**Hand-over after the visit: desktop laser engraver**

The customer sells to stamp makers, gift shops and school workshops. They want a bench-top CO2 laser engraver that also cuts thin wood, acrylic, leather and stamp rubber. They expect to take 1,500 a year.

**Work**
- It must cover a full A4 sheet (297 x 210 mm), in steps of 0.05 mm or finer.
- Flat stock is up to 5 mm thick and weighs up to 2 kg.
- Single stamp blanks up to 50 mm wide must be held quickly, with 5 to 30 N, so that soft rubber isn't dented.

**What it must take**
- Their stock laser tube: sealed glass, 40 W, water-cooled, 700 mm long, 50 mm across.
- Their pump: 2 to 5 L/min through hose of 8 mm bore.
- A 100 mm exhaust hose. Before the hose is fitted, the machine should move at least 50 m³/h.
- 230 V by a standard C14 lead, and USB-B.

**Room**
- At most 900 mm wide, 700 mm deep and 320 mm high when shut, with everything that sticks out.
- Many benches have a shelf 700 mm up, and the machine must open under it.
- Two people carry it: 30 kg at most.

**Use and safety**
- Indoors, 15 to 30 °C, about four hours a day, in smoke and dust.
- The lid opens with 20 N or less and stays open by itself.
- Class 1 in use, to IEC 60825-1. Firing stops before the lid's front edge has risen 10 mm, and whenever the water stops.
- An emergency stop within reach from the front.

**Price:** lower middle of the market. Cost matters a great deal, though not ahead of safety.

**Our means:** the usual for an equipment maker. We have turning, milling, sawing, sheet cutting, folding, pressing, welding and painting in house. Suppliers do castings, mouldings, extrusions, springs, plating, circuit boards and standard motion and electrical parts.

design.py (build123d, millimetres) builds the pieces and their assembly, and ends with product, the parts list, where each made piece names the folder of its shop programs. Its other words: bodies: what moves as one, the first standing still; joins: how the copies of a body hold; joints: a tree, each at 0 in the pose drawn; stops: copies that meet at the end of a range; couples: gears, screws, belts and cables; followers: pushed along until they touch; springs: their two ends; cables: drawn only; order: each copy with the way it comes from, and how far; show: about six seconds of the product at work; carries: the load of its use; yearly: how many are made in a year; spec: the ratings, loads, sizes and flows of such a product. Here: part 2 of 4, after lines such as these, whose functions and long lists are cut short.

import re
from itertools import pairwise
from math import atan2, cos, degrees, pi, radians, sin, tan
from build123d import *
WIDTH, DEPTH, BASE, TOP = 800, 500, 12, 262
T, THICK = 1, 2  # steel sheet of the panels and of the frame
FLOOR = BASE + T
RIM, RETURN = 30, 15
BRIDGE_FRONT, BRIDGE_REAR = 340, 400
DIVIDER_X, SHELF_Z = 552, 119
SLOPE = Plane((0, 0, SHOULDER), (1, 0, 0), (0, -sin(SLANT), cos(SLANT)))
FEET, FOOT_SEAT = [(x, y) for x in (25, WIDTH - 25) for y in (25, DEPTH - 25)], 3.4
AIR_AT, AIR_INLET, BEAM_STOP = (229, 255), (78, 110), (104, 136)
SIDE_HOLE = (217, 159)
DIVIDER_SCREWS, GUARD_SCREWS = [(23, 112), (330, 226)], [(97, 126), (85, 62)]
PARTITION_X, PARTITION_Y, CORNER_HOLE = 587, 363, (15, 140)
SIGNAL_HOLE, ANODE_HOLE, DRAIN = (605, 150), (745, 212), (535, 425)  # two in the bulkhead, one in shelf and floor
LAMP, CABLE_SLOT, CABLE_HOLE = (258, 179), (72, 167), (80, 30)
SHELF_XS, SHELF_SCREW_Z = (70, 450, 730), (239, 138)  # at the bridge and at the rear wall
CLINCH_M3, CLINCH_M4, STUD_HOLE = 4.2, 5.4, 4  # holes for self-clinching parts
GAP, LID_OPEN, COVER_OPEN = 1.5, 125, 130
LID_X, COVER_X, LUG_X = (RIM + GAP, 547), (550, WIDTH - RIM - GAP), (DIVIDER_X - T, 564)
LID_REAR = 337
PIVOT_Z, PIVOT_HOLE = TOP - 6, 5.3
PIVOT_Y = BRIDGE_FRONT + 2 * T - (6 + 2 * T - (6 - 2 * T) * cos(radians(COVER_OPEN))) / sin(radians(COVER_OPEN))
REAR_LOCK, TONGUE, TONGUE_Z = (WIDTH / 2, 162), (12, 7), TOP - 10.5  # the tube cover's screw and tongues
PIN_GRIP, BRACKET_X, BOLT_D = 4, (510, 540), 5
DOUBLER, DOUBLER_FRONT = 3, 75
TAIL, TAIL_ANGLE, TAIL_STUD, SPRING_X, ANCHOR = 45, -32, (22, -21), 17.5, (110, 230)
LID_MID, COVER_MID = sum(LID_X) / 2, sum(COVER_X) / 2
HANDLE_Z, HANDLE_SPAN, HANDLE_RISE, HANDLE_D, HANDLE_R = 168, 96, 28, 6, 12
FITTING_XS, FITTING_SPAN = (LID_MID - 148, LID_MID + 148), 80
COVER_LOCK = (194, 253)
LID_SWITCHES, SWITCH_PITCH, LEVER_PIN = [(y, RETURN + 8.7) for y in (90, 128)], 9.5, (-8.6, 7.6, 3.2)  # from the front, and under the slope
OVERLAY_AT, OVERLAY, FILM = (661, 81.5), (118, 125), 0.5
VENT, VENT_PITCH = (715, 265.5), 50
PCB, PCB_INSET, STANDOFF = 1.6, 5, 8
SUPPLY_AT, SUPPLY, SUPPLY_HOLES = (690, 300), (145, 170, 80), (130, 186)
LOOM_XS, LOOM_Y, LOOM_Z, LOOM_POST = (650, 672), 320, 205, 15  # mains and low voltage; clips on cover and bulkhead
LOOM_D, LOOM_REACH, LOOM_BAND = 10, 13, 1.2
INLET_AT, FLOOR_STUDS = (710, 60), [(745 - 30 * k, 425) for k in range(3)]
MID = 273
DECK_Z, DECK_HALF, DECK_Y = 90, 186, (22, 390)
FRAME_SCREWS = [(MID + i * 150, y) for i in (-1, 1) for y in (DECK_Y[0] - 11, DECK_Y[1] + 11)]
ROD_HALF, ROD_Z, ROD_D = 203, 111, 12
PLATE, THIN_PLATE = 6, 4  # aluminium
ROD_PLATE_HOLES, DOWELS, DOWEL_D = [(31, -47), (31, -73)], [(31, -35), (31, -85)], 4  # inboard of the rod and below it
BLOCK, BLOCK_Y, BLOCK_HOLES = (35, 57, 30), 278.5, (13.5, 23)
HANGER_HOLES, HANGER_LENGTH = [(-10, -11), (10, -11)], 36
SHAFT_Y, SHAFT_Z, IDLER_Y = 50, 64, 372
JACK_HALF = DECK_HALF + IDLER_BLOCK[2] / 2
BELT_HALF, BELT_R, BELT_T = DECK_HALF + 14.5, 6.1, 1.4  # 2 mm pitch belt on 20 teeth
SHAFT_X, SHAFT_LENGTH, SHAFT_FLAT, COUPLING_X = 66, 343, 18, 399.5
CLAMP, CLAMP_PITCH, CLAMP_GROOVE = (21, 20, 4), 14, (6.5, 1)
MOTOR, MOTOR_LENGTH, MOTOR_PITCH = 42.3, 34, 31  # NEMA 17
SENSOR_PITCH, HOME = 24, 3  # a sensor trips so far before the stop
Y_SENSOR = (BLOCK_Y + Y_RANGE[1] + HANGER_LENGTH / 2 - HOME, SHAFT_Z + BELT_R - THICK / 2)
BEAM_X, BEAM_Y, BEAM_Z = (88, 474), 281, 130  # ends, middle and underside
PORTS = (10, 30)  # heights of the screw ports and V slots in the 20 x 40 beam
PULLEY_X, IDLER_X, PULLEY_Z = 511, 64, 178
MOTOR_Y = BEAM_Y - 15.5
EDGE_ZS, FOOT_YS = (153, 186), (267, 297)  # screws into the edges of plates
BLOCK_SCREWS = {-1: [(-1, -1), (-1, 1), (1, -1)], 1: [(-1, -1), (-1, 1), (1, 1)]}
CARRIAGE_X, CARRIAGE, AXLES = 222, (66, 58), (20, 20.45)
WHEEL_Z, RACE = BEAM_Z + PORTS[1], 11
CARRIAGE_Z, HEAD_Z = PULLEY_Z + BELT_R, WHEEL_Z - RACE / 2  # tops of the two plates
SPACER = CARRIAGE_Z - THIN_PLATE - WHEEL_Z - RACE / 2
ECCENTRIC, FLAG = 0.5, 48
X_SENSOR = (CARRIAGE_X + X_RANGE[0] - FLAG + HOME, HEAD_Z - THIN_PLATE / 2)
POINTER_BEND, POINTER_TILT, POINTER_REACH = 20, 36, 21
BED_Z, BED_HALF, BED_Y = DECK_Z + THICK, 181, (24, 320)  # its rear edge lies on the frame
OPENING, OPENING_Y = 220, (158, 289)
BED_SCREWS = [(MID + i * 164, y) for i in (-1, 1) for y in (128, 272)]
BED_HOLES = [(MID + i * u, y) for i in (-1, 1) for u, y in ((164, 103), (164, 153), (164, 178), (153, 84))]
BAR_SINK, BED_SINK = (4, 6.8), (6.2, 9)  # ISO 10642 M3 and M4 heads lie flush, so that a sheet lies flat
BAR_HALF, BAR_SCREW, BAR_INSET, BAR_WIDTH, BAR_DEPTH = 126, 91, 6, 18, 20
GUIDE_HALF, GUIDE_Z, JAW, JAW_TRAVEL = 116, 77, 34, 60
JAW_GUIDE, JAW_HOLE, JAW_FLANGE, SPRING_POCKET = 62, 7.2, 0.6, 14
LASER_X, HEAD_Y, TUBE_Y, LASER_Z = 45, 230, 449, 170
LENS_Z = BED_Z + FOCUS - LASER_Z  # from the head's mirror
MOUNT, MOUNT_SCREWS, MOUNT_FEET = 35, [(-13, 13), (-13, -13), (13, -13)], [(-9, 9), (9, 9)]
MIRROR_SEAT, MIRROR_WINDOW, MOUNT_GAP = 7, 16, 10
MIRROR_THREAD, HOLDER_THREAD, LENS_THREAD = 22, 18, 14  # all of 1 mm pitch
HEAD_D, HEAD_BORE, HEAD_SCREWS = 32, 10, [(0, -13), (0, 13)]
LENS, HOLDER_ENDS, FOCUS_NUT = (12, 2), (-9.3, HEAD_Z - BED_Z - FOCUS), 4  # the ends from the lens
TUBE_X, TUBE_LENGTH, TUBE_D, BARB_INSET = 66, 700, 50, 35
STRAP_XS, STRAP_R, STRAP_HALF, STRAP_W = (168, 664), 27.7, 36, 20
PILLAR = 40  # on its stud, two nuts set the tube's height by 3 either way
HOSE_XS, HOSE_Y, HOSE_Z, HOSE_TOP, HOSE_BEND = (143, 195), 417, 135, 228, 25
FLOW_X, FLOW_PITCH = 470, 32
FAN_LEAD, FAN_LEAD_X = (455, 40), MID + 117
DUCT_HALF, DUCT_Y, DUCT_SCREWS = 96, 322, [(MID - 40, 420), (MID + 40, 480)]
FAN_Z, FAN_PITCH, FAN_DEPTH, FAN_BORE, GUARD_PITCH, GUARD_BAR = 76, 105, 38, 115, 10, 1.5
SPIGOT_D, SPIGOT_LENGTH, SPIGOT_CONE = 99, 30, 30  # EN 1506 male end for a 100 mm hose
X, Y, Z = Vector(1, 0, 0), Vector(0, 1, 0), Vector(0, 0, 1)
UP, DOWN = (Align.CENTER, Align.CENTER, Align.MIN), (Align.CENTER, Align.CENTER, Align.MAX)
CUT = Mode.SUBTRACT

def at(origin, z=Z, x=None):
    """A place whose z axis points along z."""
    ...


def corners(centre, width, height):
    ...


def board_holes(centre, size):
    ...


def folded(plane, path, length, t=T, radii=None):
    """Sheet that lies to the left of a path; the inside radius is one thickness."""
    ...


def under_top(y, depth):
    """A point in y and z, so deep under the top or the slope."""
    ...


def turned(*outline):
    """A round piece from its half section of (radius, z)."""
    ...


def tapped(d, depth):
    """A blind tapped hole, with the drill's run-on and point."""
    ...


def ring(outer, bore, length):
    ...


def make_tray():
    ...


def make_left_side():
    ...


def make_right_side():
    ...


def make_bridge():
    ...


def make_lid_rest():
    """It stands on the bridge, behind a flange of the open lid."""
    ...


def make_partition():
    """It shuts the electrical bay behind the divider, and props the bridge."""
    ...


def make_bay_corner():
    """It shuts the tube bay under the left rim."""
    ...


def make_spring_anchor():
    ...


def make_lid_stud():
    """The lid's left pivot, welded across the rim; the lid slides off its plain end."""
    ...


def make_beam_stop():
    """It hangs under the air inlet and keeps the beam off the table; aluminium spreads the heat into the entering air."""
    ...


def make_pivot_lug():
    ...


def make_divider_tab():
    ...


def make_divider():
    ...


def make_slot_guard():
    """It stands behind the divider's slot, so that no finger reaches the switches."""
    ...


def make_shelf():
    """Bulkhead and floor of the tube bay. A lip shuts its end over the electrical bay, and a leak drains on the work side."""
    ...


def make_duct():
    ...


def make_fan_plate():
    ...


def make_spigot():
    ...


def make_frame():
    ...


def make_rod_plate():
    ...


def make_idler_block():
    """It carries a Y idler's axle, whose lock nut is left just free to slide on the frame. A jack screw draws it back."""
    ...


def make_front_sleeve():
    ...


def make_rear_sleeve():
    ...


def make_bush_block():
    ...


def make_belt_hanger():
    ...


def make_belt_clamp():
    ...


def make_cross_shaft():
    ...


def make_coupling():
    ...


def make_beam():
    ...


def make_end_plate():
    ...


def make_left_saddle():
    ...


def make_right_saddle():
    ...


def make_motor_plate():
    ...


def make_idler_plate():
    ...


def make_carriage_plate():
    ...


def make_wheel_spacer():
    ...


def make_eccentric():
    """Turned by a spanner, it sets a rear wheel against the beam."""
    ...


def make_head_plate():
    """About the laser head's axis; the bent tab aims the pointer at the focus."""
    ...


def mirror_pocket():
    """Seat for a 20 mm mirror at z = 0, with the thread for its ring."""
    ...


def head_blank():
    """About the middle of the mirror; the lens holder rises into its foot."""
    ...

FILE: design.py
def make_head():
    with BuildPart() as head:
        add(head_blank())
        split(bisect_by=Plane(HEAD_MIRROR).offset(-MIRROR_SEAT))
        with Locations(HEAD_MIRROR):
            add(mirror_pocket(), mode=CUT)
            Cylinder(MIRROR_WINDOW / 2, 5, align=UP, mode=CUT)
        with Locations(at((0, 0, 0), -X)):
            Cylinder(HEAD_BORE / 2, HEAD_D / 2, align=UP, mode=CUT)
        with Locations(*[at((x, y, HEAD_Z - LASER_Z), -Z) for x, y in HEAD_SCREWS]):
            add(tapped(3, 7), mode=CUT)
    return head.part

def make_lens_holder():
    """About the underside of the lens. Turned in the head plate by its knurled collar, it sets the focus; a nut locks it."""
    (low, top), r, inner, seat = HOLDER_ENDS, HOLDER_THREAD / 2, LENS_THREAD / 2, LENS[0] / 2 + 0.1
    outside = [(11, low), (11, low + 5), (r - 0.7, low + 5), (r - 0.7, low + 7), (r, low + 7), (r, top - 0.6), (r - 0.6, top)]
    inside = [(HEAD_BORE / 2, top), (HEAD_BORE / 2, LENS[1]), (seat, LENS[1]), (seat, 0.5), (inner - 0.5, 0.5), (inner - 0.5, -1.3), (inner, -1.3), (inner, low)]
    return turned(*outside, *inside)


def make_lens_ring():
    """It presses the lens up against the holder's shoulder, so that the beam meets only metal."""
    r, tip, rim = LENS_THREAD / 2, LENS[0] / 2, HOLDER_ENDS[0] - 1
    return turned((HEAD_BORE / 2, 0), (tip, 0), (tip, -2), (r, -3), (r, rim + 2), (r - 0.7, rim + 2), (r - 0.7, rim), (9, rim), (9, rim - 4), (HEAD_BORE / 2, rim - 4))


def make_mirror_ring():
    """It presses the mirror on its seat."""
    r = MIRROR_THREAD / 2
    return turned((7, -3), (r - 0.6, -3), (r, -3.6), (r, -7), (r - 0.7, -7), (r - 0.7, -9), (12, -9), (12, -12), (7, -12))


def make_mirror_plate():
    with BuildPart() as plate:
        with Locations((0, 0, 1)):
            Box(MOUNT, MOUNT, MIRROR_SEAT + 1, align=DOWN)
        add(mirror_pocket(), mode=CUT)
        Hole(MIRROR_WINDOW / 2)
        with Locations(*MOUNT_SCREWS):
            Hole(3 / 2)
    return plate.part


def mirror_bracket(height):
    back = -MIRROR_SEAT - MOUNT_GAP - THICK
    with BuildPart() as bracket:
        add(folded(Plane.ZY.offset(-MOUNT / 2), [(back, MOUNT / 2), (back, -height), (17, -height)], MOUNT, THICK))
        with Locations((0, 0, back)):
            Hole(25 / 2, THICK)
            with Locations(*MOUNT_SCREWS):
                Hole(3.4 / 2, THICK)
        with BuildSketch(Plane.XZ.offset(height)), Locations(*MOUNT_FEET):
            SlotCenterToCenter(5, 4.5, rotation=90)  # they shift the beam 3.5 either way
        extrude(amount=-THICK, mode=CUT)
    return bracket.part


def make_first_mirror_bracket():
    return mirror_bracket(LASER_Z - SHELF_Z)


def make_second_mirror_bracket():
    return mirror_bracket(LASER_Z - BEAM_Z)


def make_mirror_spring():
    return ring(5.5, 3.9, MOUNT_GAP)


def make_tube_strap():
    lean, ear = radians(82), STRAP_HALF + 6
    with BuildPart() as strap:
        add(folded(Plane.YZ.offset(-STRAP_W / 2), [(-ear, 0), (-STRAP_R / sin(lean), 0), (0, STRAP_R / cos(lean)), (STRAP_R / sin(lean), 0), (ear, 0)],
                   STRAP_W, radii=[T, STRAP_R, T]))
        with GridLocations(0, 2 * STRAP_HALF, 1, 2):
            Hole(4.5 / 2, T)
    return strap.part


# ---------------------------------------------------------------- bed and clamp
def make_bed():
    (front, rear), left, right = BED_Y, MID - BED_HALF, MID + BED_HALF
    with BuildPart() as bed:
        with BuildSketch(Plane.XY.offset(DECK_Z)) as outline:
            Polygon((left + 15, front), (right + 13, front), (right + 13, 81), (right, 81), (right, rear), (left, rear), (left, 81), (left + 15, 81), align=None)
            fillet(outline.vertices(), 1)
            with Locations((MID, sum(OPENING_Y) / 2)):
                RectangleRounded(OPENING, OPENING_Y[1] - OPENING_Y[0], 1, mode=CUT)
            with Locations((MID, 119)), GridLocations(77.5, 15, 3, 3):
                SlotOverall(35, 4, mode=CUT)
            with Locations((MID, 148.5)), GridLocations(138, 0, 2, 1):
                SlotOverall(19, 3.5, mode=CUT)
            with Locations((MID, 148.5)):
                SlotOverall(35, 3.5, mode=CUT)
            with Locations(*BED_HOLES):
                Circle(4.5 / 2, mode=CUT)
            with Locations(*corners((MID, sum(OPENING_Y) / 2), 78, OPENING_Y[1] - OPENING_Y[0] + 2 * BAR_INSET)):
                Circle(3.4 / 2, mode=CUT)
            for i in -1, 1:
                Polygon(*[(MID + i * u, y) for u, y in ((158, 80), (160.5, 80), (160.5, 88.5), (177, 88.5), (177, 91), (158, 91))], align=None, mode=CUT)
        extrude(amount=THICK)
        for screws, (bore, across) in (BAR_SCREWS, BAR_SINK), (BED_SCREWS, BED_SINK):
            with Locations(*[(x, y, BED_Z) for x, y in screws]):
                CounterSinkHole(bore / 2, across / 2, THICK, 90)
    return bed.part


def make_clamp_bar():
    with BuildPart() as bar:
        Box(2 * BAR_HALF, BAR_WIDTH, BAR_DEPTH, align=(Align.CENTER, Align.MIN, Align.MAX))
        with Locations((0, BAR_INSET, 0)), GridLocations(2 * BAR_SCREW, 0, 2, 1):
            add(tapped(3, 7), mode=CUT)
        with Locations(*[at((i * GUIDE_HALF, 0, GUIDE_Z - DECK_Z), -Y) for i in (-1, 1)]):
            CounterBoreHole(3.4 / 2, 9.5 / 2, SPRING_POCKET, BAR_WIDTH)
    return bar.part


def make_jaw():
    """About its gripping face, at the height of the guide rods. Long ears set its plastic bushes 60 apart, so that it wedges only above a friction of 0.26."""
    floor, ear, lip = -13, 2 * (BAR_HALF - GUIDE_HALF), BED_Z - GUIDE_Z - 0.2
    with BuildPart() as jaw:
        add(folded(Plane.YZ.offset(-BAR_HALF), [(8 - JAW, floor), (0, floor), (0, DECK_Z - GUIDE_Z - 0.5)], 2 * BAR_HALF, THICK))
        for x, width, reach in (-BAR_HALF, ear, JAW_GUIDE), (BAR_HALF - ear, ear, JAW_GUIDE), (ear + THICK - BAR_HALF, 2 * (BAR_HALF - ear - THICK), JAW):
            add(folded(Plane.YZ.offset(x), [(-reach, 8), (-reach, floor), (10 - JAW, floor)], width, THICK))
        Box(OPENING - 4, THICK, lip, align=(Align.CENTER, Align.MAX, Align.MIN))  # it rises to the bed's face, for thin work
        with BuildSketch(Plane.XY.offset(floor)), Locations((0, 3 - JAW / 2)):
            SlotOverall(80, 10)  # for the fingers
        extrude(amount=THICK, mode=CUT)
        with BuildSketch(Plane.XZ), GridLocations(2 * GUIDE_HALF, 0, 2, 1):
            Circle(JAW_HOLE / 2)
        extrude(amount=JAW_GUIDE, mode=CUT)
    return jaw.part


def make_guide_rod():
    """Each end floats on its screw until the jaw has been run up to it, so the rods lie as the bushes do."""
    length = OPENING_Y[1] - OPENING_Y[0] + 2 * SPRING_POCKET
    with BuildPart() as rod:
        Cylinder(6 / 2, length, align=UP)
        with Locations(at((0, 0, 0), -Z), (0, 0, length)):
            add(tapped(3, 7), mode=CUT)
    return rod.part


def make_jaw_spring():
    return ring(8.5, 7.3, JAW_SEATS[1] - JAW_SEATS[0])


# ---------------------------------------------------------------- standard parts
def cap_screw(d, length):
    """ISO 4762"""
    head = {2: 3.8, 3: 5.5, 4: 7, 5: 8.5}[d] / 2
    return socket(turned((0, -length), (d / 2, -length), (d / 2, 0), (head, 0), (head, d), (0, d)), d, 0.8 * d)


def button_screw(d, length):
    """ISO 7380"""
    return socket(turned((0, -length), (d / 2, -length), (d / 2, 0), (0.95 * d, 0), (0.86 * d, 0.22 * d), (0.4 * d, 0.55 * d), (0, 0.55 * d)), 0.55 * d, 0.6 * d)


def countersunk_screw(length, d=3):
    """ISO 10642"""
    return socket(turned((0, -length), (d / 2, -length), (d / 2, -0.62 * d), (1.12 * d, 0), (0, 0)), 0, {3: 2, 4: 2.5}[d])


def set_screw(d, length):
    """ISO 4026"""
    return socket(turned((0, -length), (0.38 * d, -length), (d / 2, 0.12 * d - length), (d / 2, 0), (0, 0)), 0, d / 2)


def socket(blank, top, across):
    with BuildPart() as screw:
        add(blank)
        with BuildSketch(Plane.XY.offset(top)):
            RegularPolygon(across / 2, 6, major_radius=False)
        extrude(amount=-across / 2, mode=CUT)
    return screw.part


def hexagon(across, bore, height):
    with BuildPart() as nut:
        with BuildSketch():
            RegularPolygon(across / 2, 6, major_radius=False)
            Circle(bore / 2, mode=CUT)
        extrude(amount=height)
    return nut.part


def nyloc_nut(d):
    """ISO 10511"""
    across, height, overall = {3: (5.5, 2.4, 4), 4: (7, 3.2, 5), 5: (8, 4.7, 6.2)}[d]
    with BuildPart() as nut:
        add([hexagon(across, d, height), ring(0.9 * across, d, overall)])
    return nut.part


def flange_nut():
    """M4; teeth under the flange lock it."""
    with BuildPart() as nut:
        add([hexagon(7, 4, 4.6), ring(10, 4, 0.8)])
    return nut.part


def dome_nut():
    """DIN 1587 M4"""
    with BuildPart() as nut:
        add(hexagon(7, 4, 3.2))
        add(turned((2, 3.2), (3.3, 3.2), (3.3, 4.8), (2.3, 7.1), (0, 8), (0, 4.8), (2, 4.8)))
    return nut.part


def clinch_nut(d, shank, body, height):
    return turned((d / 2, -0.9), (shank / 2, -0.9), (shank / 2, 0), (body / 2, 0), (body / 2, height), (d / 2, height))


def e_clip():
    """DIN 6799 4, open toward +y"""
    with BuildPart() as clip:
        add(ring(9, 4, 0.7))
        Box(3.4, 5, 2, align=(Align.CENTER, Align.MIN, Align.CENTER), mode=CUT)
    return clip.part


def rod(d, length):
    return Cylinder(d / 2, length, align=UP)


# ---------------------------------------------------------------- bought units, outsides only
def motor_slice(top, length):
    with BuildPart() as block:
        with Locations((0, 0, top)):
            Box(MOTOR, MOTOR, length, align=DOWN)
        chamfer(block.edges().filter_by(Axis.Z), 4.5)
        Hole(5.2 / 2, MOTOR_LENGTH)
    return block.part


def make_motor_caps():
    with BuildPart() as caps:
        add([motor_slice(0, 8), motor_slice(9 - MOTOR_LENGTH, 9), ring(22, 5.2, 2)])
        with GridLocations(MOTOR_PITCH, MOTOR_PITCH, 2, 2):
            Hole(3 / 2, 4.5)
            with Locations((0, 0, -MOTOR_LENGTH)):
                Hole(5.6 / 2, 1.2)
    return caps.part


def make_motor_stator():
    return motor_slice(-8, MOTOR_LENGTH - 17)


def make_motor_shaft(tail):
    with BuildPart() as shaft:
        with Locations((0, 0, 24)):
            Cylinder(5 / 2, 24 + MOTOR_LENGTH + tail, align=DOWN)
        with Locations((2.5, 0, 14), (2.5, 0, -MOTOR_LENGTH - 12)):
            Box(1, 5, 20, mode=CUT)
    return shaft.part


def make_pulley():
    with BuildPart() as pulley:
        add(turned((2.5, 0), (8, 0), (8, 8), (BELT_R, 8), (BELT_R, 15), (8, 15), (8, 16), (2.5, 16)))
        with Locations((0, 0, 11.5)), PolarLocations(BELT_R, 20):
            Box(1.5, 1.2, 7, mode=CUT)
        with Locations(at((8, 0, 3.5), X), at((0, 8, 3.5), Y)):
            Hole(3 / 2, 8)
    return pulley.part


def make_idler():
    return turned((4.05, -4.3), (9, -4.3), (9, -3.5), (BELT_R, -3.5), (BELT_R, 3.5), (9, 3.5), (9, 4.3), (4.05, 4.3))


def make_belt(span):
    """Its ends meet under the clamp; drawn without teeth"""
    with BuildPart() as belt:
        with BuildSketch(), Locations((span / 2, 0)):
            SlotCenterToCenter(span, 2 * (BELT_R + BELT_T))
            SlotCenterToCenter(span, 2 * BELT_R, mode=CUT)
        extrude(amount=3, both=True)
    return belt.part


def make_wheel():
    return turned((4.05, -5), (10.2, -5), (12, -3.2), (12, 3.2), (10.2, 5), (4.05, 5))


def make_race(width):
    return turned((2.5, -width / 2), (4, -width / 2), (4, width / 2), (2.5, width / 2))


def make_home_sensor():
    with BuildPart() as sensor:
        Box(SENSOR_PITCH + 7, 6.4, 2.5, align=UP)
        Box(SENSOR_PITCH - 7, 6.4, 10, align=UP)
        with Locations((0, 0, 2.5)):
            Box(8, 6.4, 10, align=UP, mode=CUT)
        with GridLocations(SENSOR_PITCH, 0, 2, 1):
            Hole(3.2 / 2)
    return sensor.part


def hose_barb():
    """For a hose of 8 bore."""
    return turned((0, 0), (4.2, 0), (4.2, 10), (4.6, 10), (4, 13), (0, 13))

def make_laser_tube():
    """Gas bore, water jacket and reservoir along z, with a barb at each end of the jacket."""
    end, r = TUBE_LENGTH, TUBE_D / 2
    with BuildPart() as tube:
        add(turned((4, 12), (14, 12), (14, 55), (r, 70), (r, end - 70), (14, end - 55), (14, end - 12), (4, end - 12)))
        with Locations((0, 0, 25)):
            add(ring(22, 12, end - 50), mode=CUT)
        with Locations(*[at((12, 0, z), X) for z in (BARB_INSET, end - BARB_INSET)]):
            add(hose_barb())
            with Locations((0, 0, -3)):
                Cylinder(5.5 / 2, 16, align=UP, mode=CUT)
    return tube.part


def make_tube_ends():
    with BuildPart() as ends:
        with Locations((0, 0, 0), (0, 0, TUBE_LENGTH - 12)):
            Cylinder(26 / 2, 12, align=UP)
            with Locations(at((0, 0, 6), X)):
                Cylinder(2 / 2, 20, align=UP)
    return ends.part

def make_hose(*path, outer=11, bore=8, bend=HOSE_BEND):
    with BuildPart() as hose:
        with BuildLine():
            FilletPolyline(*path, radius=bend)
        with BuildSketch(Plane(path[0], z_dir=Vector(path[1]) - Vector(path[0]))):
            Circle(outer / 2)
            Circle(bore / 2, mode=CUT)
        sweep()
    return hose.part


def make_gland():
    with BuildPart() as gland:
        add([turned((3.2, -8), (6, -8), (6, 7), (8, 7), (8, 17), (6, 21), (3.2, 21)), hexagon(15, 12, 5)])
    return gland.part


def make_clip_bearing():
    r = JAW_HOLE / 2
    return turned((3.05, JAW_FLANGE), (5.5, JAW_FLANGE), (5.5, 0), (r, 0), (r, -THICK), (r + 0.35, -THICK), (r - 0.1, -THICK - 1), (3.05, -THICK - 1))


def make_grommet():
    return turned((5.6, 2), (10.5, 2), (10.5, 0), (8, 0), (8, -T), (9.5, -T), (8.5, -T - 2), (5.6, -T - 2))


def make_hole_plug():
    return turned((0, 0), (11.2, 0), (11.2, -9.5), (12, -9.5), (12.95, -T), (12.45, -T), (12.45, 0), (15, 0), (15, 1.2), (0, 1.5))


def make_flow_switch():
    with BuildPart() as switch:
        Box(24, 42, 2, align=UP)
        Box(40, 20, 22, align=UP)
        with Locations(at((0, 0, HOSE_Z - SHELF_Z), X)):
            with Locations(Pos(0, 0, 18), FLIP * Pos(0, 0, 18)):
                add(hose_barb())
            Hole(5.5 / 2)
        with GridLocations(0, FLOW_PITCH, 1, 2):
            Hole(4.5 / 2)
    return switch.part


def make_fan_frame(size, depth, pitch, flange=None):
    """The air leaves past the struts, toward -z. Between flanges, the corners are open."""
    with BuildPart() as frame:
        with BuildSketch():
            RectangleRounded(size, size, 4)
            Circle(0.475 * size, mode=CUT)
            with GridLocations(pitch, pitch, 2, 2):
                Circle(4.3 / 2, mode=CUT)
        extrude(amount=depth)
        if flange:
            with Locations((0, 0, flange)):
                add(ring(1.5 * size, 0.99 * size, depth - 2 * flange), mode=CUT)
        Cylinder(size / 4, 3, align=UP)
        with PolarLocations(0.36 * size, 3):
            Box(0.26 * size, 3, 3, align=UP)
    return frame.part


def make_fan_rotor(size, depth):
    with BuildPart() as rotor:
        with Locations((0, 0, 3)):
            Cylinder(size / 4, depth - 4, align=UP)
        with Locations((0, 0, depth / 2 + 1)), PolarLocations(0.33 * size, 7):
            Box(0.24 * size, 0.22 * size, 1.2, rotation=(45, 0, 0))
    return rotor.part


def make_fan_guard():
    with BuildPart() as guard:
        with BuildSketch():
            for r in 6, 11.5, 17, 22.5, 28:
                add(Circle(r + 0.8, mode=Mode.PRIVATE).cut(Circle(r - 0.8, mode=Mode.PRIVATE)))
            with PolarLocations(19.5, 4, 45):
                Rectangle(28, 1.6)
            with GridLocations(VENT_PITCH, VENT_PITCH, 2, 2):
                Circle(4)
                Circle(4.4 / 2, mode=CUT)
        extrude(amount=1.6)
    return guard.part


def snap_body(width, height, depth, panel=T):
    """The part of a unit behind its panel, with a barb at each side."""
    with BuildPart() as body:
        Box(width - 0.3, height - 0.3, depth, align=DOWN)
        with BuildSketch(Plane.XZ):
            Polygon((width / 2 - 0.2, -panel), (width / 2 + 0.5, -panel), (width / 2 - 0.2, -panel - 5), align=None)
            mirror(about=Plane.YZ)
        extrude(amount=3, both=True)
    return body.part


def make_inlet():
    with BuildPart() as inlet:
        add(snap_body(27.5, 32, 24))
        Box(31, 36, 3, align=UP)
        with BuildSketch(Plane.XY.offset(3)):
            Polygon((-12.3, -3.3), (12.3, -3.3), (12.3, 8.3), (7.3, 13.3), (-7.3, 13.3), (-12.3, 8.3), align=None)
        extrude(amount=-16.5, mode=CUT)
        with Locations((-7, 3), (7, 3), (0, 7)):
            Box(2, 4, 32, align=DOWN)
        with Locations((0, -10, 3)):
            Box(24, 8, 1, align=UP)  # fuse drawer
    return inlet.part


def make_rocker_housing():
    with BuildPart() as housing:
        add(snap_body(19.2, 22, 13, T + FILM))
        Box(21, 24, 2, align=UP)
        Box(16, 19, 4, mode=CUT)
        with Locations((-5, 0, -13), (5, 0, -13)):
            Box(0.8, 4.8, 7.5, align=DOWN)
    return housing.part


def make_rocker():
    with BuildPart() as rocker:
        with BuildSketch(Plane.XZ):
            Polygon((-7.4, -2), (0, -2), (7.8, 0.9), (6.6, 5.5), (0, 3), (-7.4, 2.8), align=None)
        extrude(amount=9.3, both=True)
    return rocker.part


def make_operator_body():
    """Collar, key and M22 barrel of a 22 mm panel switch."""
    with BuildPart() as body:
        add(turned((0, -16), (11, -16), (11, 0), (14.5, 0), (14.5, 8), (13, 10), (9.1, 10), (9.1, 1), (0, 1)))
        Box(3, 12.7, T, align=(Align.CENTER, Align.MIN, Align.MAX))
    return body.part


def make_contact_block(poles):
    with BuildPart() as block:
        with Locations((0, 0, -16)):
            Box(29, 29, 6, align=DOWN)
            Box(10 * poles, 38, 30, align=DOWN)
    return block.part


def make_stop_head():
    with BuildPart() as head:
        with Locations((0, 0, 18)):
            Cylinder(40 / 2, 12, align=UP)
        fillet(head.edges().group_by(Axis.Z)[-1], 7)
        with Locations((0, 0, 6)):
            Cylinder(9, 12, align=UP)
    return head.part


def make_selector_knob():
    with BuildPart() as knob:
        add(turned((0, 1), (9, 1), (9, 10.2), (12.5, 10.2), (12, 15), (0, 15)))
        with BuildSketch(Plane.XY.offset(15)):
            RectangleRounded(7, 23, 2)
        extrude(amount=11, taper=4)
    return knob.part


def make_thermometer():
    with BuildPart() as case:
        add(snap_body(45.5, 26, 13))
        Box(48, 28.5, 2, align=UP)
        chamfer(case.edges().group_by(Axis.Z)[-1], 1)
        Box(36, 17, 4, mode=CUT)
    return case.part


def make_lamp_bezel():  # a ring nut holds it from inside the locked bay
    return turned((0, -24), (32.5, -24), (32.5, 0), (42, 0), (41, 2), (31, 4), (28, 4), (26, 0), (0, 0))


def make_lamp_lens():
    with BuildPart() as lens:
        Cylinder(26, 1, align=UP)
        with Locations((0, 0, 1), *[p.position + Z for p in PolarLocations(17, 6)]):
            Cone(4, 2, 2, align=UP)
    return lens.part


def make_key_switch():
    with BuildPart() as switch:
        Box(6, 6, 3.5, align=UP)
        with Locations((0, 0, 2)):
            Cylinder(3.6 / 2, 2, align=UP, mode=CUT)
    return switch.part


def make_key_cap():
    return turned((0, 2.3), (1.75, 2.3), (1.75, 5), (5.5, 5), (5.5, 9.3), (4.5, 10), (0, 10))


def make_supply():
    with BuildPart() as supply:
        Box(*SUPPLY, align=UP)
        Box(SUPPLY[0], SUPPLY_HOLES[1] + 12, 1.5, align=UP)
        with GridLocations(*SUPPLY_HOLES, 2, 2):
            Hole(4.5 / 2)
        with Locations((25, -35, SUPPLY[2])), GridLocations(12, 12, 5, 5):
            Box(9, 9, 4, mode=CUT)  # its own fan's grille
    return supply.part


def make_supply_terminals():
    with BuildPart() as terminals:
        with Locations((0, -SUPPLY[1] / 2 - 5, 14)), GridLocations(36, 0, 3, 1):
            Box(34, 10, 12)
    return terminals.part


def make_switch_case():
    with BuildPart() as case:
        with Locations((0, 2.2)):
            Box(19.8, 10.2, 6.4, align=UP)
        with GridLocations(SWITCH_PITCH, 0, 2, 1):
            Hole(2.35 / 2)
        with Locations((-8, -6, 3.2), (8, -6, 3.2)):
            Box(0.5, 6.4, 3.2)
        with Locations(LEVER_PIN):
            Cylinder(0.65, 3.8, mode=CUT)
    return case.part


def make_switch_lever():
    with BuildPart() as lever:
        with Locations(Location(LEVER_PIN, 12.5)):
            Cylinder(0.6, 3.6)
            Box(16, 0.3, 3.6, align=(Align.MIN, Align.CENTER, Align.CENTER))
    return lever.part


def make_cable_clip(bore):
    size = bore + 3
    with BuildPart() as clip:
        Box(size, size, 2, align=DOWN)
        with Locations(at((0, -0.2 * size, -1 - size / 2), Y)):
            add(ring(size, bore, 0.4 * size))
    return clip.part


def make_loom_clip():
    """A P-clip about its screw; the loom runs along y."""
    with BuildPart() as clip:
        with Locations(at((LOOM_REACH, -5, LOOM_D / 2 + LOOM_BAND), Y)):
            add(ring(LOOM_D + 2 * LOOM_BAND, LOOM_D, 10))
        with Locations((-5, 0, 0)):
            Box(LOOM_REACH + 2, 10, 2 * LOOM_BAND, align=(Align.MIN, Align.CENTER, Align.MIN))
        Hole(4.4 / 2)
    return clip.part


def make_loom_post():
    """Welded under the cover by a capacitor discharge, it leaves no mark on the face."""
    return turned((0, 0), (4, 0), (4, 0.8), (3.55, 0.8), (3.55, LOOM_POST), (2, LOOM_POST), (2, LOOM_POST - 8), (0, LOOM_POST - 8))


def make_ring_terminal():
    with BuildPart() as terminal:
        add(ring(8, 4.3, 0.8))
        with Locations((3, 0, 0)):
            Box(14, 4, 0.8, align=(Align.MIN, Align.CENTER, Align.MIN))
    return terminal.part


# ---------------------------------------------------------------- places
OPEN = Pos(0, PIVOT_Y, PIVOT_Z) * Rot(-LID_OPEN, 0, 0) * Pos(0, -PIVOT_Y, -PIVOT_Z)
PANEL = SLOPE.location
KEYS = PANEL * Pos(0, 0, -STANDOFF)
END_XS = {-1: BEAM_X[0] - PLATE, 1: BEAM_X[1]}
SADDLE_SCREWS = {s: [(MID + s * ROD_HALF + i * BLOCK_HOLES[0], BLOCK_Y + j * BLOCK_HOLES[1]) for i, j in BLOCK_SCREWS[s]] for s in (-1, 1)}
BLOCKS = [at((MID + i * ROD_HALF, BLOCK_Y, ROD_Z), Z, X * i) for i in (-1, 1)]
ROD_PLATES = [at((MID + i * ROD_HALF, y, ROD_Z), Y * i, X * -i) for i in (-1, 1) for y in (DECK_Y[0] - PLATE / 2, DECK_Y[1] + PLATE / 2)]
Y_MOTOR = at((MID + DECK_HALF - THICK, SHAFT_Y, SHAFT_Z), X, -Z)
X_MOTOR = at((PULLEY_X, MOTOR_Y, PULLEY_Z), Y, Z)
COUPLING = at((COUPLING_X, SHAFT_Y, SHAFT_Z), X, -Z)
PULLEYS = [*[at((MID + i * (BELT_HALF - 11.5), SHAFT_Y, SHAFT_Z), X * i, -Z) for i in (-1, 1)], at((PULLEY_X, BEAM_Y - 11.5, PULLEY_Z), Y, Z)]
IDLERS = [*[at((MID + i * BELT_HALF, IDLER_Y, SHAFT_Z), X * i) for i in (-1, 1)], at((IDLER_X, BEAM_Y, PULLEY_Z), Y)]
CLAMPS = [*[Pos(MID + i * BELT_HALF, BLOCK_Y, SHAFT_Z + BELT_R) for i in (-1, 1)], at((CARRIAGE_X, BEAM_Y, CARRIAGE_Z), Z, Y)]
SENSORS = [at((MID - DECK_HALF, *Y_SENSOR), -X, Z), at((X_SENSOR[0], MOTOR_Y, X_SENSOR[1]), -Y, Z)]
WHEELS = [Pos(CARRIAGE_X + i * AXLES[0], BEAM_Y + j * AXLES[1], WHEEL_Z) for j in (-1, 1) for i in (-1, 1)]
HEAD, HEAD_PLATE = Pos(CARRIAGE_X, HEAD_Y, LASER_Z), Pos(CARRIAGE_X, HEAD_Y, HEAD_Z)
HEAD_MIRROR = at((0, 0, 0), -X - Z, Y)
POINTER = Pos(POINTER_BEND, 0, 0) * Rot(0, POINTER_TILT, 0) * Pos(POINTER_REACH, 0, 0)
MOUNTS = [at((LASER_X, TUBE_Y, LASER_Z), X - Y, X + Y), at((LASER_X, HEAD_Y, LASER_Z), X + Y, Y - X)]
MOUNT_1_FEET, MOUNT_2_FEET = [[m * at((x, z0 - LASER_Z, z), Y) for x, z in MOUNT_FEET] for m, z0 in zip(MOUNTS, (SHELF_Z, BEAM_Z))]
BAR_SCREWS = corners((MID, sum(OPENING_Y) / 2), 2 * BAR_SCREW, OPENING_Y[1] - OPENING_Y[0] + 2 * BAR_INSET)
BOLT_SEATS = BRACKET_X[0] + T, BRACKET_X[1] - T - 1.3
JAW_SEATS = OPENING_Y[0] - SPRING_POCKET, OPENING_Y[1] - JAW_GUIDE - JAW_FLANGE
STRAP_POSTS = [(x, TUBE_Y + i * STRAP_HALF) for x in STRAP_XS for i in (-1, 1)]
TUBE = at((TUBE_X, TUBE_Y, LASER_Z), X, Z)
INLET_BARB, OUTLET_BARB = TUBE_X + BARB_INSET, TUBE_X + TUBE_LENGTH - BARB_INSET
FLOW_SCREWS = [Pos(FLOW_X, TUBE_Y + i * FLOW_PITCH / 2, SHELF_Z + 2) for i in (-1, 1)]
FAN = at((MID, DEPTH + FAN_DEPTH, FAN_Z), -Y, X)
FAN_HOLES = corners((MID, FAN_Z), FAN_PITCH, FAN_PITCH)
GLAND = at((FAN_LEAD_X, DEPTH - T, FAN_LEAD[1]), -Y)
FAN_CORD = [(x, y, FAN_LEAD[1]) for x, y in ((MID + 60, DEPTH + 25), (FAN_LEAD_X, DEPTH + 25), (FAN_LEAD_X, FAN_LEAD[0]), (PARTITION_X + 12, FAN_LEAD[0]))]
PINS = [at((x, PIVOT_Y, PIVOT_Z), X * i, Y * i) for x, i in ((LUG_X[1] - T, 1), (WIDTH - RIM + T, -1))]
HANDLES = [OPEN * at((LID_MID, 0, HANDLE_Z), -Y, X), at((COVER_MID, 0, HANDLE_Z), -Y, X)]
FITTINGS = [OPEN * at((x, 0, HANDLE_Z), -Y, X) for x in FITTING_XS]
POST = OPEN * Pos(LID_X[0] + T, PIVOT_Y, PIVOT_Z) * Rot(TAIL_ANGLE, 0, 0) * at((0, TAIL, 0), -X)
HOOKS = [Vector(SPRING_X, *ANCHOR), Vector(SPRING_X, POST.position.Y, POST.position.Z)]
SPRING_WAY = (HOOKS[1] - HOOKS[0]).normalized()
SPRING_ENDS = [HOOKS[0] + SPRING_WAY * 3, HOOKS[1] - SPRING_WAY * 5]
# Earth studs, on the face that takes the terminal; the coat is masked there
CORNER_STUDS = [at((RIM / 2, BRIDGE_REAR + 20, SHELF_Z - T), Z, Y), at((RIM / 2, BRIDGE_REAR - T, 205), -Y, -Z)]
DIVIDER_STUD, SHELF_STUD = at((DIVIDER_X + T, 130, 40), X, Y), at((95, BRIDGE_REAR + 20, SHELF_Z), Z, -X)
COVER_STUD, TUBE_COVER_STUD = at((595, LID_REAR - T, TOP - 9), -Y, X), at((RIM + GAP + T, BRIDGE_REAR + 32, TOP - 9), X, Y)
FRAME_STUD, LID_STUD = at((140, DECK_Y[1], 45), Y, -X), at((LID_X[0] + T + DOUBLER, PIVOT_Y + TAIL_STUD[0], PIVOT_Z + TAIL_STUD[1]), X, Y.rotate(Axis.X, LID_OPEN - 90))
EARTHS = [*[(place, T) for place in (*[at((x, y, FLOOR), Z, Y) for x, y in FLOOR_STUDS], *CORNER_STUDS, DIVIDER_STUD, SHELF_STUD, COVER_STUD, TUBE_COVER_STUD)],
          (FRAME_STUD, THICK), (OPEN * LID_STUD, DOUBLER)]
# Screws that take a self-clinching nut
DIVIDER_HEADS = [at((DIVIDER_X - T, y, z), -X) for y, z in DIVIDER_SCREWS]
SHELF_HEADS = [at((x, y, z), Y) for y, z in zip((BRIDGE_REAR + T, DEPTH), SHELF_SCREW_Z) for x in SHELF_XS]
DUCT_HEADS, BED_HEADS = [Pos(x, y, SHELF_Z) for x, y in DUCT_SCREWS], [Pos(x, y, BED_Z) for x, y in BED_SCREWS]
FRAME_HEADS = [at((x, y, BASE), -Z) for x, y in FRAME_SCREWS]
ROD_PLATE_HEADS = [at((MID + i * (ROD_HALF - u), y + j * PLATE, ROD_Z + v), Y * j) for j, y in zip((-1, 1), DECK_Y) for i in (-1, 1) for u, v in ROD_PLATE_HOLES]
SENSOR_HEADS = [place * Pos(i * SENSOR_PITCH / 2, 0, 2.5) for place in SENSORS for i in (-1, 1)]
CLIPS = [at((BEAM_X[1] + PLATE, BEAM_Y + 14, 158), -X, Z), at((CARRIAGE_X + 24, BEAM_Y + 9.5, CARRIAGE_Z), -Z, X),
         at((525, 215, FLOOR), -Z, X), at((PULLEY_X, MOTOR_Y + PLATE, 160), -Y, Z), *[at((T, y, 202), -X, Z) for y in (160, 310)], at((ANODE_HOLE[0], BRIDGE_REAR, 150), Y, X)]
LOOM_CLIPS = [at((x + i * LOOM_REACH, y, z), out, -X * i) for y, z, out in ((BRIDGE_REAR, LOOM_Z, -Y), (LOOM_Y, TOP - T - LOOM_POST, -Z)) for i, x in zip((-1, 1), LOOM_XS)]
LOCKS = [at((COVER_X[0], *COVER_LOCK), -X), at((REAR_LOCK[0], DEPTH, REAR_LOCK[1]), Y)]
SWITCHES = [at((RIM, *under_top(*place)), X, SLOPE.y_dir) for place in LID_SWITCHES]
INLET = at((INLET_AT[0], DEPTH, INLET_AT[1]), Y, -X)
FLIP = Rot(180, 0, 0)


def behind(heads, grip):
    """The places of the nuts for screws through so much metal."""
    return [place * Pos(0, 0, -grip) * FLIP for place in heads]


if __name__ == "__main__":
    m3x6, m3x8, m4x6, m4x8, nut5 = button_screw(3, 6), button_screw(3, 8), button_screw(4, 6), button_screw(4, 8), nyloc_nut(5)
    small_clinch, clinch, standoff, grommet = clinch_nut(3, CLINCH_M3, 6.3, 1.5), clinch_nut(4, CLINCH_M4, 7.9, 2), ring(CLINCH_M3, 3, STANDOFF), make_grommet()
    caps, stator, switch_body, operator_nut = make_motor_caps(), make_motor_stator(), make_operator_body(), ring(29, 22, 6)
    assembly = Compound(children=[
        Location() * make_tray(),  # Tray-1
        Location() * make_left_side(),  # Left side-1
        Location() * make_right_side(),  # Right side-1
        Location() * make_bridge(),  # Bridge-1
        Location() * make_pivot_lug(),  # Pivot lug-1
        Location() * make_divider_tab(),  # Divider tab-1
        Location() * make_partition(),  # Partition-1
        Location() * make_bay_corner(),  # Bay corner-1
        *[Pos(x, 0, 0) * make_lid_rest() for x in (LID_X[0] + 2 * T, LID_X[1] - 2 * T - DOUBLER)],  # Lid rest
        at((T, *ANCHOR), X) * make_spring_anchor(),  # Spring anchor-1
        at((T, PIVOT_Y, PIVOT_Z), X) * make_lid_stud(),  # Lid stud-1
        at((0, *SIDE_HOLE), -X) * make_hole_plug(),  # Hole plug-1
        *[Pos(x, y, FLOOR) * clinch for x, y in FEET],  # Clinch nut
        *[at((x, y, BASE), -Z) * clinch for x, y in corners(SUPPLY_AT, *SUPPLY_HOLES)],  # Clinch nut

        *[at((x, DEPTH - T - T * (z > FAN_Z), z), -Y) * clinch for x, z in FAN_HOLES[::2] + FAN_HOLES[1::2]],  # Clinch nut
        *[place * clinch for place in behind(MOUNT_1_FEET, T)],  # Clinch nut
        *[place * clinch for place in behind(DIVIDER_HEADS + SHELF_HEADS + DUCT_HEADS, 2 * T) + behind(FLOW_SCREWS, 2 + T) + behind(LOOM_CLIPS[:2], T)],  # Panel nut
        *[Pos(x, y, BASE) * turned((2.15, 0), (10, 0), (8.5, -BASE), (4.5, -BASE), (4.5, -FOOT_SEAT), (2.15, -FOOT_SEAT)) for x, y in FEET],  # Foot
        *[at((x, y, BASE - FOOT_SEAT), -Z) * m4x8 for x, y in FEET],  # Foot screw
        Location() * make_divider(),  # Divider-1
        *[place * m4x6 for place in DIVIDER_HEADS],  # Divider screw
        Location() * make_slot_guard(),  # Slot guard-1

        Pos(*AIR_AT, FLOOR - STANDOFF) * make_beam_stop(),  # Beam stop-1
        *[at((x, y, FLOOR - STANDOFF - THICK), -Z) * m3x6 for x, y in board_holes(AIR_AT, BEAM_STOP)],  # Guard screw
        *[at((DIVIDER_X + STANDOFF + THICK, y, z), X) * m3x6 for y, z in GUARD_SCREWS],  # Guard screw
        at((DIVIDER_X, *LAMP), -X) * make_lamp_bezel(),  # Lamp bezel-1
        at((DIVIDER_X, *LAMP), -X) * make_lamp_lens(),  # Lamp lens-1
        at((DIVIDER_X + T, *LAMP), X) * ring(76, 65, 6),  # Lamp nut-1
        *[place * Pos(0, 0, -grip) * FLIP * small_clinch for place, grip in zip(LOCKS, (DIVIDER_X + T - COVER_X[0], 2 * T))],  # Lock nut
        *[place * m3x6 for place in LOCKS],  # Lock screw
        at((DIVIDER_X, *COVER_LOCK), -X) * ring(9, 3.2, DIVIDER_X - COVER_X[0] - T),  # Lock pad-1
        Location() * make_shelf(),  # Shelf-1
        *[place * m4x6 for place in SHELF_HEADS],  # Shelf screw
        Location() * make_duct(),  # Duct-1
        *[place * m4x6 for place in DUCT_HEADS],  # Duct screw
        FAN * make_fan_frame(120, FAN_DEPTH, FAN_PITCH),  # Exhaust fan-1
        FAN * make_fan_rotor(120, FAN_DEPTH),  # Exhaust rotor-1
        FAN * FLIP * make_fan_plate(),  # Fan plate-1
        FAN * Pos(0, 0, -T - SPIGOT_LENGTH - SPIGOT_CONE) * make_spigot(),  # Spigot-1
        *[at((x, DEPTH + FAN_DEPTH + T, z), Y) * cap_screw(4, 45) for x, z in FAN_HOLES],  # Exhaust screw
        make_hose(*FAN_CORD, outer=6.4, bore=4.6, bend=18),  # Fan cord-1
        GLAND * make_gland(),  # Gland-1
        GLAND * Pos(0, 0, -T - 5) * hexagon(18, 12, 5),  # Gland nut-1

        Location() * make_frame(),  # Frame-1
        *[place * m4x6 for place in FRAME_HEADS],  # Frame screw
        *[place * clinch for place in behind(FRAME_HEADS, T + THICK) + behind(ROD_PLATE_HEADS, PLATE + THICK) + behind(BED_HEADS, 2 * THICK)],  # Frame nut
        *[place * make_rod_plate() for place in ROD_PLATES],  # Rod plate
        *[place * cap_screw(4, 10) for place in ROD_PLATE_HEADS],  # Rod plate screw
        *[place * Pos(u, v, 0) * at((0, 0, -i * PLATE / 2), Z * i) * rod(DOWEL_D, PLATE + THICK) for place, i in zip(ROD_PLATES, (-1, 1, 1, -1)) for u, v in DOWELS],  # Dowel
        *[at((MID + i * ROD_HALF, DECK_Y[0] - PLATE, ROD_Z), Y) * rod(ROD_D, DECK_Y[1] - DECK_Y[0] + 2 * PLATE) for i in (-1, 1)],  # Y rod
        *[place * at((-ROD_D / 2 - 8, 0, 0), -X) * set_screw(3, 8) for place in ROD_PLATES],  # Rod set screw
        *[at((MID + i * ROD_HALF, DECK_Y[0], ROD_Z), Y) * make_front_sleeve() for i in (-1, 1)],  # Front sleeve
        *[at((MID + i * ROD_HALF, DECK_Y[1], ROD_Z), -Y) * make_rear_sleeve() for i in (-1, 1)],  # Rear sleeve
        *[place * make_bush_block() for place in BLOCKS],  # Bush block
        *[place * at((0, -BLOCK[1] / 2, 0), Y) * ring(21, ROD_D + 0.04, BLOCK[1]) for place in BLOCKS],  # Ball bush
        *[place * at((21 / 2 + 8, 0, 0), X) * set_screw(4, 8) for place in BLOCKS],  # Bush set screw
        *[place * make_belt_hanger() for place in BLOCKS],  # Belt hanger
        *[place * at((BLOCK[0] / 2 + THICK, y, z), X) * m4x8 for place in BLOCKS for y, z in HANGER_HOLES],  # Hanger screw
        Y_MOTOR * caps,  # Y motor-1
        Y_MOTOR * stator,  # Y motor stator-1
        Y_MOTOR * make_motor_shaft(13),  # Y motor shaft-1
        *[Y_MOTOR * Pos(x, y, THICK) * m3x6 for x, y in corners((0, 0), MOTOR_PITCH, MOTOR_PITCH)],  # Y motor screw
        COUPLING * make_coupling(),  # Coupling-1
        Pos(SHAFT_X, SHAFT_Y, SHAFT_Z) * make_cross_shaft(),  # Cross shaft-1
        at((MID - DECK_HALF, SHAFT_Y, SHAFT_Z), X) * turned((2.52, -2), (6.5, -2), (6.5, 0), (4.52, 0), (4.52, 3), (2.52, 3)),  # Shaft bush-1
        *[place * make_pulley() for place in PULLEYS],  # Pulley
        *[place * at((7, 0, 3.5), X) * set_screw(3, 5) for place in PULLEYS],  # Set screw
        *[COUPLING * at((7, 0, z), X) * set_screw(3, 5) for z in (5, 15)],  # Set screw
        *[place * at((0, 7.5, 3.5), Y) * set_screw(3, 5) for place in PULLEYS],  # Set screw
        *[place * make_idler() for place in IDLERS],  # Idler
        *[place * make_race(9) for place in IDLERS],  # Idler race
        *[at((MID + i * DECK_HALF, IDLER_Y, SHAFT_Z), X * i, Y) * make_idler_block() for i in (-1, 1)],  # Idler block
        *[at((MID + i * JACK_HALF, DECK_Y[1] + PLATE, SHAFT_Z), Y) * cap_screw(4, 14) for i in (-1, 1)],  # Y jack screw
        at((IDLER_X + 5 / 2 + 16, MOTOR_Y + PLATE / 2, PULLEY_Z), X) * set_screw(3, 16),  # X jack screw-1
        IDLERS[2] * Pos(0, 0, -9.5) * ring(8, 5.2, 5),  # X idler spacer-1
        *[place * Pos(0, 0, 4.5) * cap_screw(5, 30) for place in IDLERS],  # Idler screw
        *[place * Pos(0, 0, -grip) * FLIP * nut5 for place, grip in zip(IDLERS, (14.5 + THICK, 14.5 + THICK, 9.5 + PLATE))],  # Idler nut
        *[at((MID + i * BELT_HALF, SHAFT_Y, SHAFT_Z), X, Y) * make_belt(IDLER_Y - SHAFT_Y) for i in (-1, 1)],  # Y belt
        at((IDLER_X, BEAM_Y, PULLEY_Z), Y, X) * make_belt(PULLEY_X - IDLER_X),  # X belt-1
        *[place * make_belt_clamp() for place in CLAMPS],  # Belt clamp
        *[place * Pos(i * CLAMP_PITCH / 2, 0, CLAMP[2]) * cap_screw(3, 12) for place in CLAMPS for i in (-1, 1)],  # Belt clamp screw
        *[place * at((i * CLAMP_PITCH / 2, 0, -THICK), -Z, Y) * nyloc_nut(3) for place in CLAMPS[:2] for i in (-1, 1)],  # Belt clamp nut
        *[place * make_home_sensor() for place in SENSORS],  # Home sensor
        *[place * m3x8 for place in SENSOR_HEADS],  # Sensor screw
        *[place * small_clinch for place in behind(SENSOR_HEADS[:2], 2.5 + THICK)],  # Sensor nut

        Pos(BEAM_X[0], BEAM_Y, BEAM_Z + 20) * make_beam(),  # Beam-1
        *[Pos(x, 0, 0) * make_end_plate() for x in END_XS.values()],  # End plate
        *[at((x + i * PLATE, BEAM_Y, BEAM_Z + v), X * i) * button_screw(5, 16) for i, x in zip((-1, 1), BEAM_X) for v in PORTS],  # Beam screw
        Location() * make_left_saddle(),  # Left saddle-1
        Location() * make_right_saddle(),  # Right saddle-1
        *[at((x + PLATE / 2, y, BEAM_Z - THIN_PLATE), -Z) * countersunk_screw(10) for x in END_XS.values() for y in FOOT_YS],  # Saddle screw
        *[Pos(x, y, BEAM_Z) * cap_screw(4, 10) for side in (-1, 1) for x, y in SADDLE_SCREWS[side]],  # Block screw
        Location() * make_idler_plate(),  # Idler plate-1
        Location() * make_motor_plate(),  # Motor plate-1
        *[at((x, MOTOR_Y + PLATE / 2, z), X * i) * countersunk_screw(12) for i, x in zip((1, -1), BEAM_X) for z in EDGE_ZS],  # Edge screw
        X_MOTOR * caps,  # X motor-1
        X_MOTOR * stator,  # X motor stator-1
        X_MOTOR * make_motor_shaft(-1),  # X motor shaft-1
        *[X_MOTOR * Pos(x, y, PLATE) * cap_screw(3, 10) for x, y in corners((0, 0), MOTOR_PITCH, MOTOR_PITCH)],  # X motor screw
        Pos(CARRIAGE_X, BEAM_Y, CARRIAGE_Z) * make_carriage_plate(),  # Carriage plate-1
        *[place * make_wheel() for place in WHEELS],  # Wheel
        *[place * make_race(RACE) for place in WHEELS],  # Wheel race
        *[place * Pos(0, 0, RACE / 2) * make_wheel_spacer() for place in WHEELS[:2]],  # Wheel spacer
        *[place * Pos(ECCENTRIC, 0, RACE / 2 + SPACER) * make_eccentric() for place in WHEELS[2:]],  # Eccentric
        *[place * Pos(0, 0, CARRIAGE_Z - WHEEL_Z) * button_screw(5, 40) for place in WHEELS[:2]],  # Front axle
        *[place * Pos(0, 0, CARRIAGE_Z - WHEEL_Z) * button_screw(5, 40) for place in WHEELS[2:]],  # Rear axle
        *[place * Pos(0, 0, -RACE / 2 - t) * FLIP * nut5 for place, t in zip(WHEELS, (THIN_PLATE, THIN_PLATE, 0, 0))],  # Axle nut
        HEAD_PLATE * make_head_plate(),  # Head plate-1
        HEAD * make_head(),  # Head-1
        *[HEAD_PLATE * Pos(x, y, -THIN_PLATE) * FLIP * countersunk_screw(10) for x, y in HEAD_SCREWS],  # Head screw
        HEAD * Pos(0, 0, LENS_Z) * make_lens_holder(),  # Lens holder-1
        HEAD * Pos(0, 0, LENS_Z) * rod(*LENS),  # Lens-1
        HEAD * Pos(0, 0, LENS_Z) * make_lens_ring(),  # Lens ring-1
        HEAD_PLATE * Pos(0, 0, -THIN_PLATE - FOCUS_NUT) * hexagon(24, HOLDER_THREAD, FOCUS_NUT),  # Focus nut-1
        HEAD_PLATE * POINTER * turned((0, -10), (5, -10), (5, 0), (6.5, 0), (6.5, 10), (0, 10)),  # Pointer-1
        HEAD_PLATE * POINTER * Pos(0, 0, -THIN_PLATE - 3) * hexagon(13, 10, 3),  # Pointer nut-1
        *[place * Pos(0, 0, -3) * rod(20, 3) for place in (*MOUNTS, HEAD * HEAD_MIRROR)],  # Mirror
        *[place * make_mirror_ring() for place in (*MOUNTS, HEAD * HEAD_MIRROR)],  # Mirror ring
        *[place * make_mirror_plate() for place in MOUNTS],  # Mirror plate
        MOUNTS[0] * make_first_mirror_bracket(),  # First mirror bracket-1
        MOUNTS[1] * make_second_mirror_bracket(),  # Second mirror bracket-1
        *[place * Pos(x, y, -MIRROR_SEAT - MOUNT_GAP) * make_mirror_spring() for place in MOUNTS for x, y in MOUNT_SCREWS],  # Mirror spring
        *[place * Pos(x, y, -MIRROR_SEAT - MOUNT_GAP - THICK) * FLIP * cap_screw(3, 25) for place in MOUNTS for x, y in MOUNT_SCREWS],  # Adjusting screw
        *[place * Pos(x, y, 1) * hexagon(5.5, 3, 2.4) for place in MOUNTS for x, y in MOUNT_SCREWS],  # Jam nut
        *[place * Pos(0, 0, THICK) * m4x6 for place in MOUNT_1_FEET + MOUNT_2_FEET],  # Mount screw

        Location() * make_bed(),  # Bed-1
        *[place * countersunk_screw(8, 4) for place in BED_HEADS],  # Bed screw
        *[at((MID, y, DECK_Z), Z, X * i) * make_clamp_bar() for i, y in zip((-1, 1), OPENING_Y)],  # Clamp bar
        *[Pos(x, y, BED_Z) * countersunk_screw(8) for x, y in BAR_SCREWS],  # Bar screw
        Pos(MID, OPENING_Y[1], GUIDE_Z) * make_jaw(),  # Jaw-1
        *[at((MID + i * GUIDE_HALF, OPENING_Y[1] - y, GUIDE_Z), -Y) * make_clip_bearing() for y in (JAW_GUIDE, THICK) for i in (-1, 1)],  # Jaw bush
        *[at((MID + i * GUIDE_HALF, JAW_SEATS[0], GUIDE_Z), Y) * make_guide_rod() for i in (-1, 1)],  # Guide rod
        *[at((MID + i * GUIDE_HALF, JAW_SEATS[0], GUIDE_Z), Y) * make_jaw_spring() for i in (-1, 1)],  # Jaw spring
        *[at((MID + i * GUIDE_HALF, y + j * BAR_WIDTH, GUIDE_Z), Y * j) * button_screw(3, 10) for j, y in zip((-1, 1), OPENING_Y) for i in (-1, 1)],  # Guide screw

        TUBE * make_laser_tube(),  # Laser tube-1
        TUBE * make_tube_ends(),  # Tube ends-1
        *[TUBE * at((13, 0, z), X) * turned((0.8, 0), (5, 0), (5, 16), (2, 16), (2, 7), (0.8, 7)) for z in (6, TUBE_LENGTH - 6)],  # Pin sleeve
        *[at((x - STRAP_W / 2, TUBE_Y, LASER_Z), X) * ring(TUBE_D + 8, TUBE_D, STRAP_W) for x in STRAP_XS],  # Tube pad
        *[at((x, TUBE_Y, LASER_Z), Z * i, X) * make_tube_strap() for i in (-1, 1) for x in STRAP_XS],  # Tube strap
        *[Pos(x, y, SHELF_Z) * hexagon(7, 4, PILLAR) for x, y in STRAP_POSTS],  # Tube post
        *[at((x, y, SHELF_Z - T), -Z) * m4x8 for x, y in STRAP_POSTS],  # Post screw
        *[Pos(x, y, LASER_Z + 10) * set_screw(4, 30) for x, y in STRAP_POSTS],  # Post stud

        *[at((x, y, LASER_Z + i * T), Z * i) * hexagon(7, 4, 3.2) for i in (-1, 1) for x, y in STRAP_POSTS],  # Strap nut
        Pos(FLOW_X, TUBE_Y, SHELF_Z) * make_flow_switch(),  # Flow switch-1
        *[place * m4x6 for place in FLOW_SCREWS],  # Flow switch screw
        make_hose(*[(INLET_BARB, TUBE_Y, z) for z in (LASER_Z + 15, HOSE_TOP)], *[(HOSE_XS[0], HOSE_Y, z) for z in (HOSE_TOP, HOSE_Z)], (HOSE_XS[0], DEPTH + 50, HOSE_Z)),  # Feed hose-1
        make_hose((FLOW_X + 21, TUBE_Y, HOSE_Z), (FLOW_X + 70, TUBE_Y, HOSE_Z), *[(FLOW_X + 150, HOSE_Y, z) for z in (HOSE_Z, HOSE_TOP)], *[(OUTLET_BARB, TUBE_Y, z) for z in (HOSE_TOP, LASER_Z + 15)]),  # Link hose-1
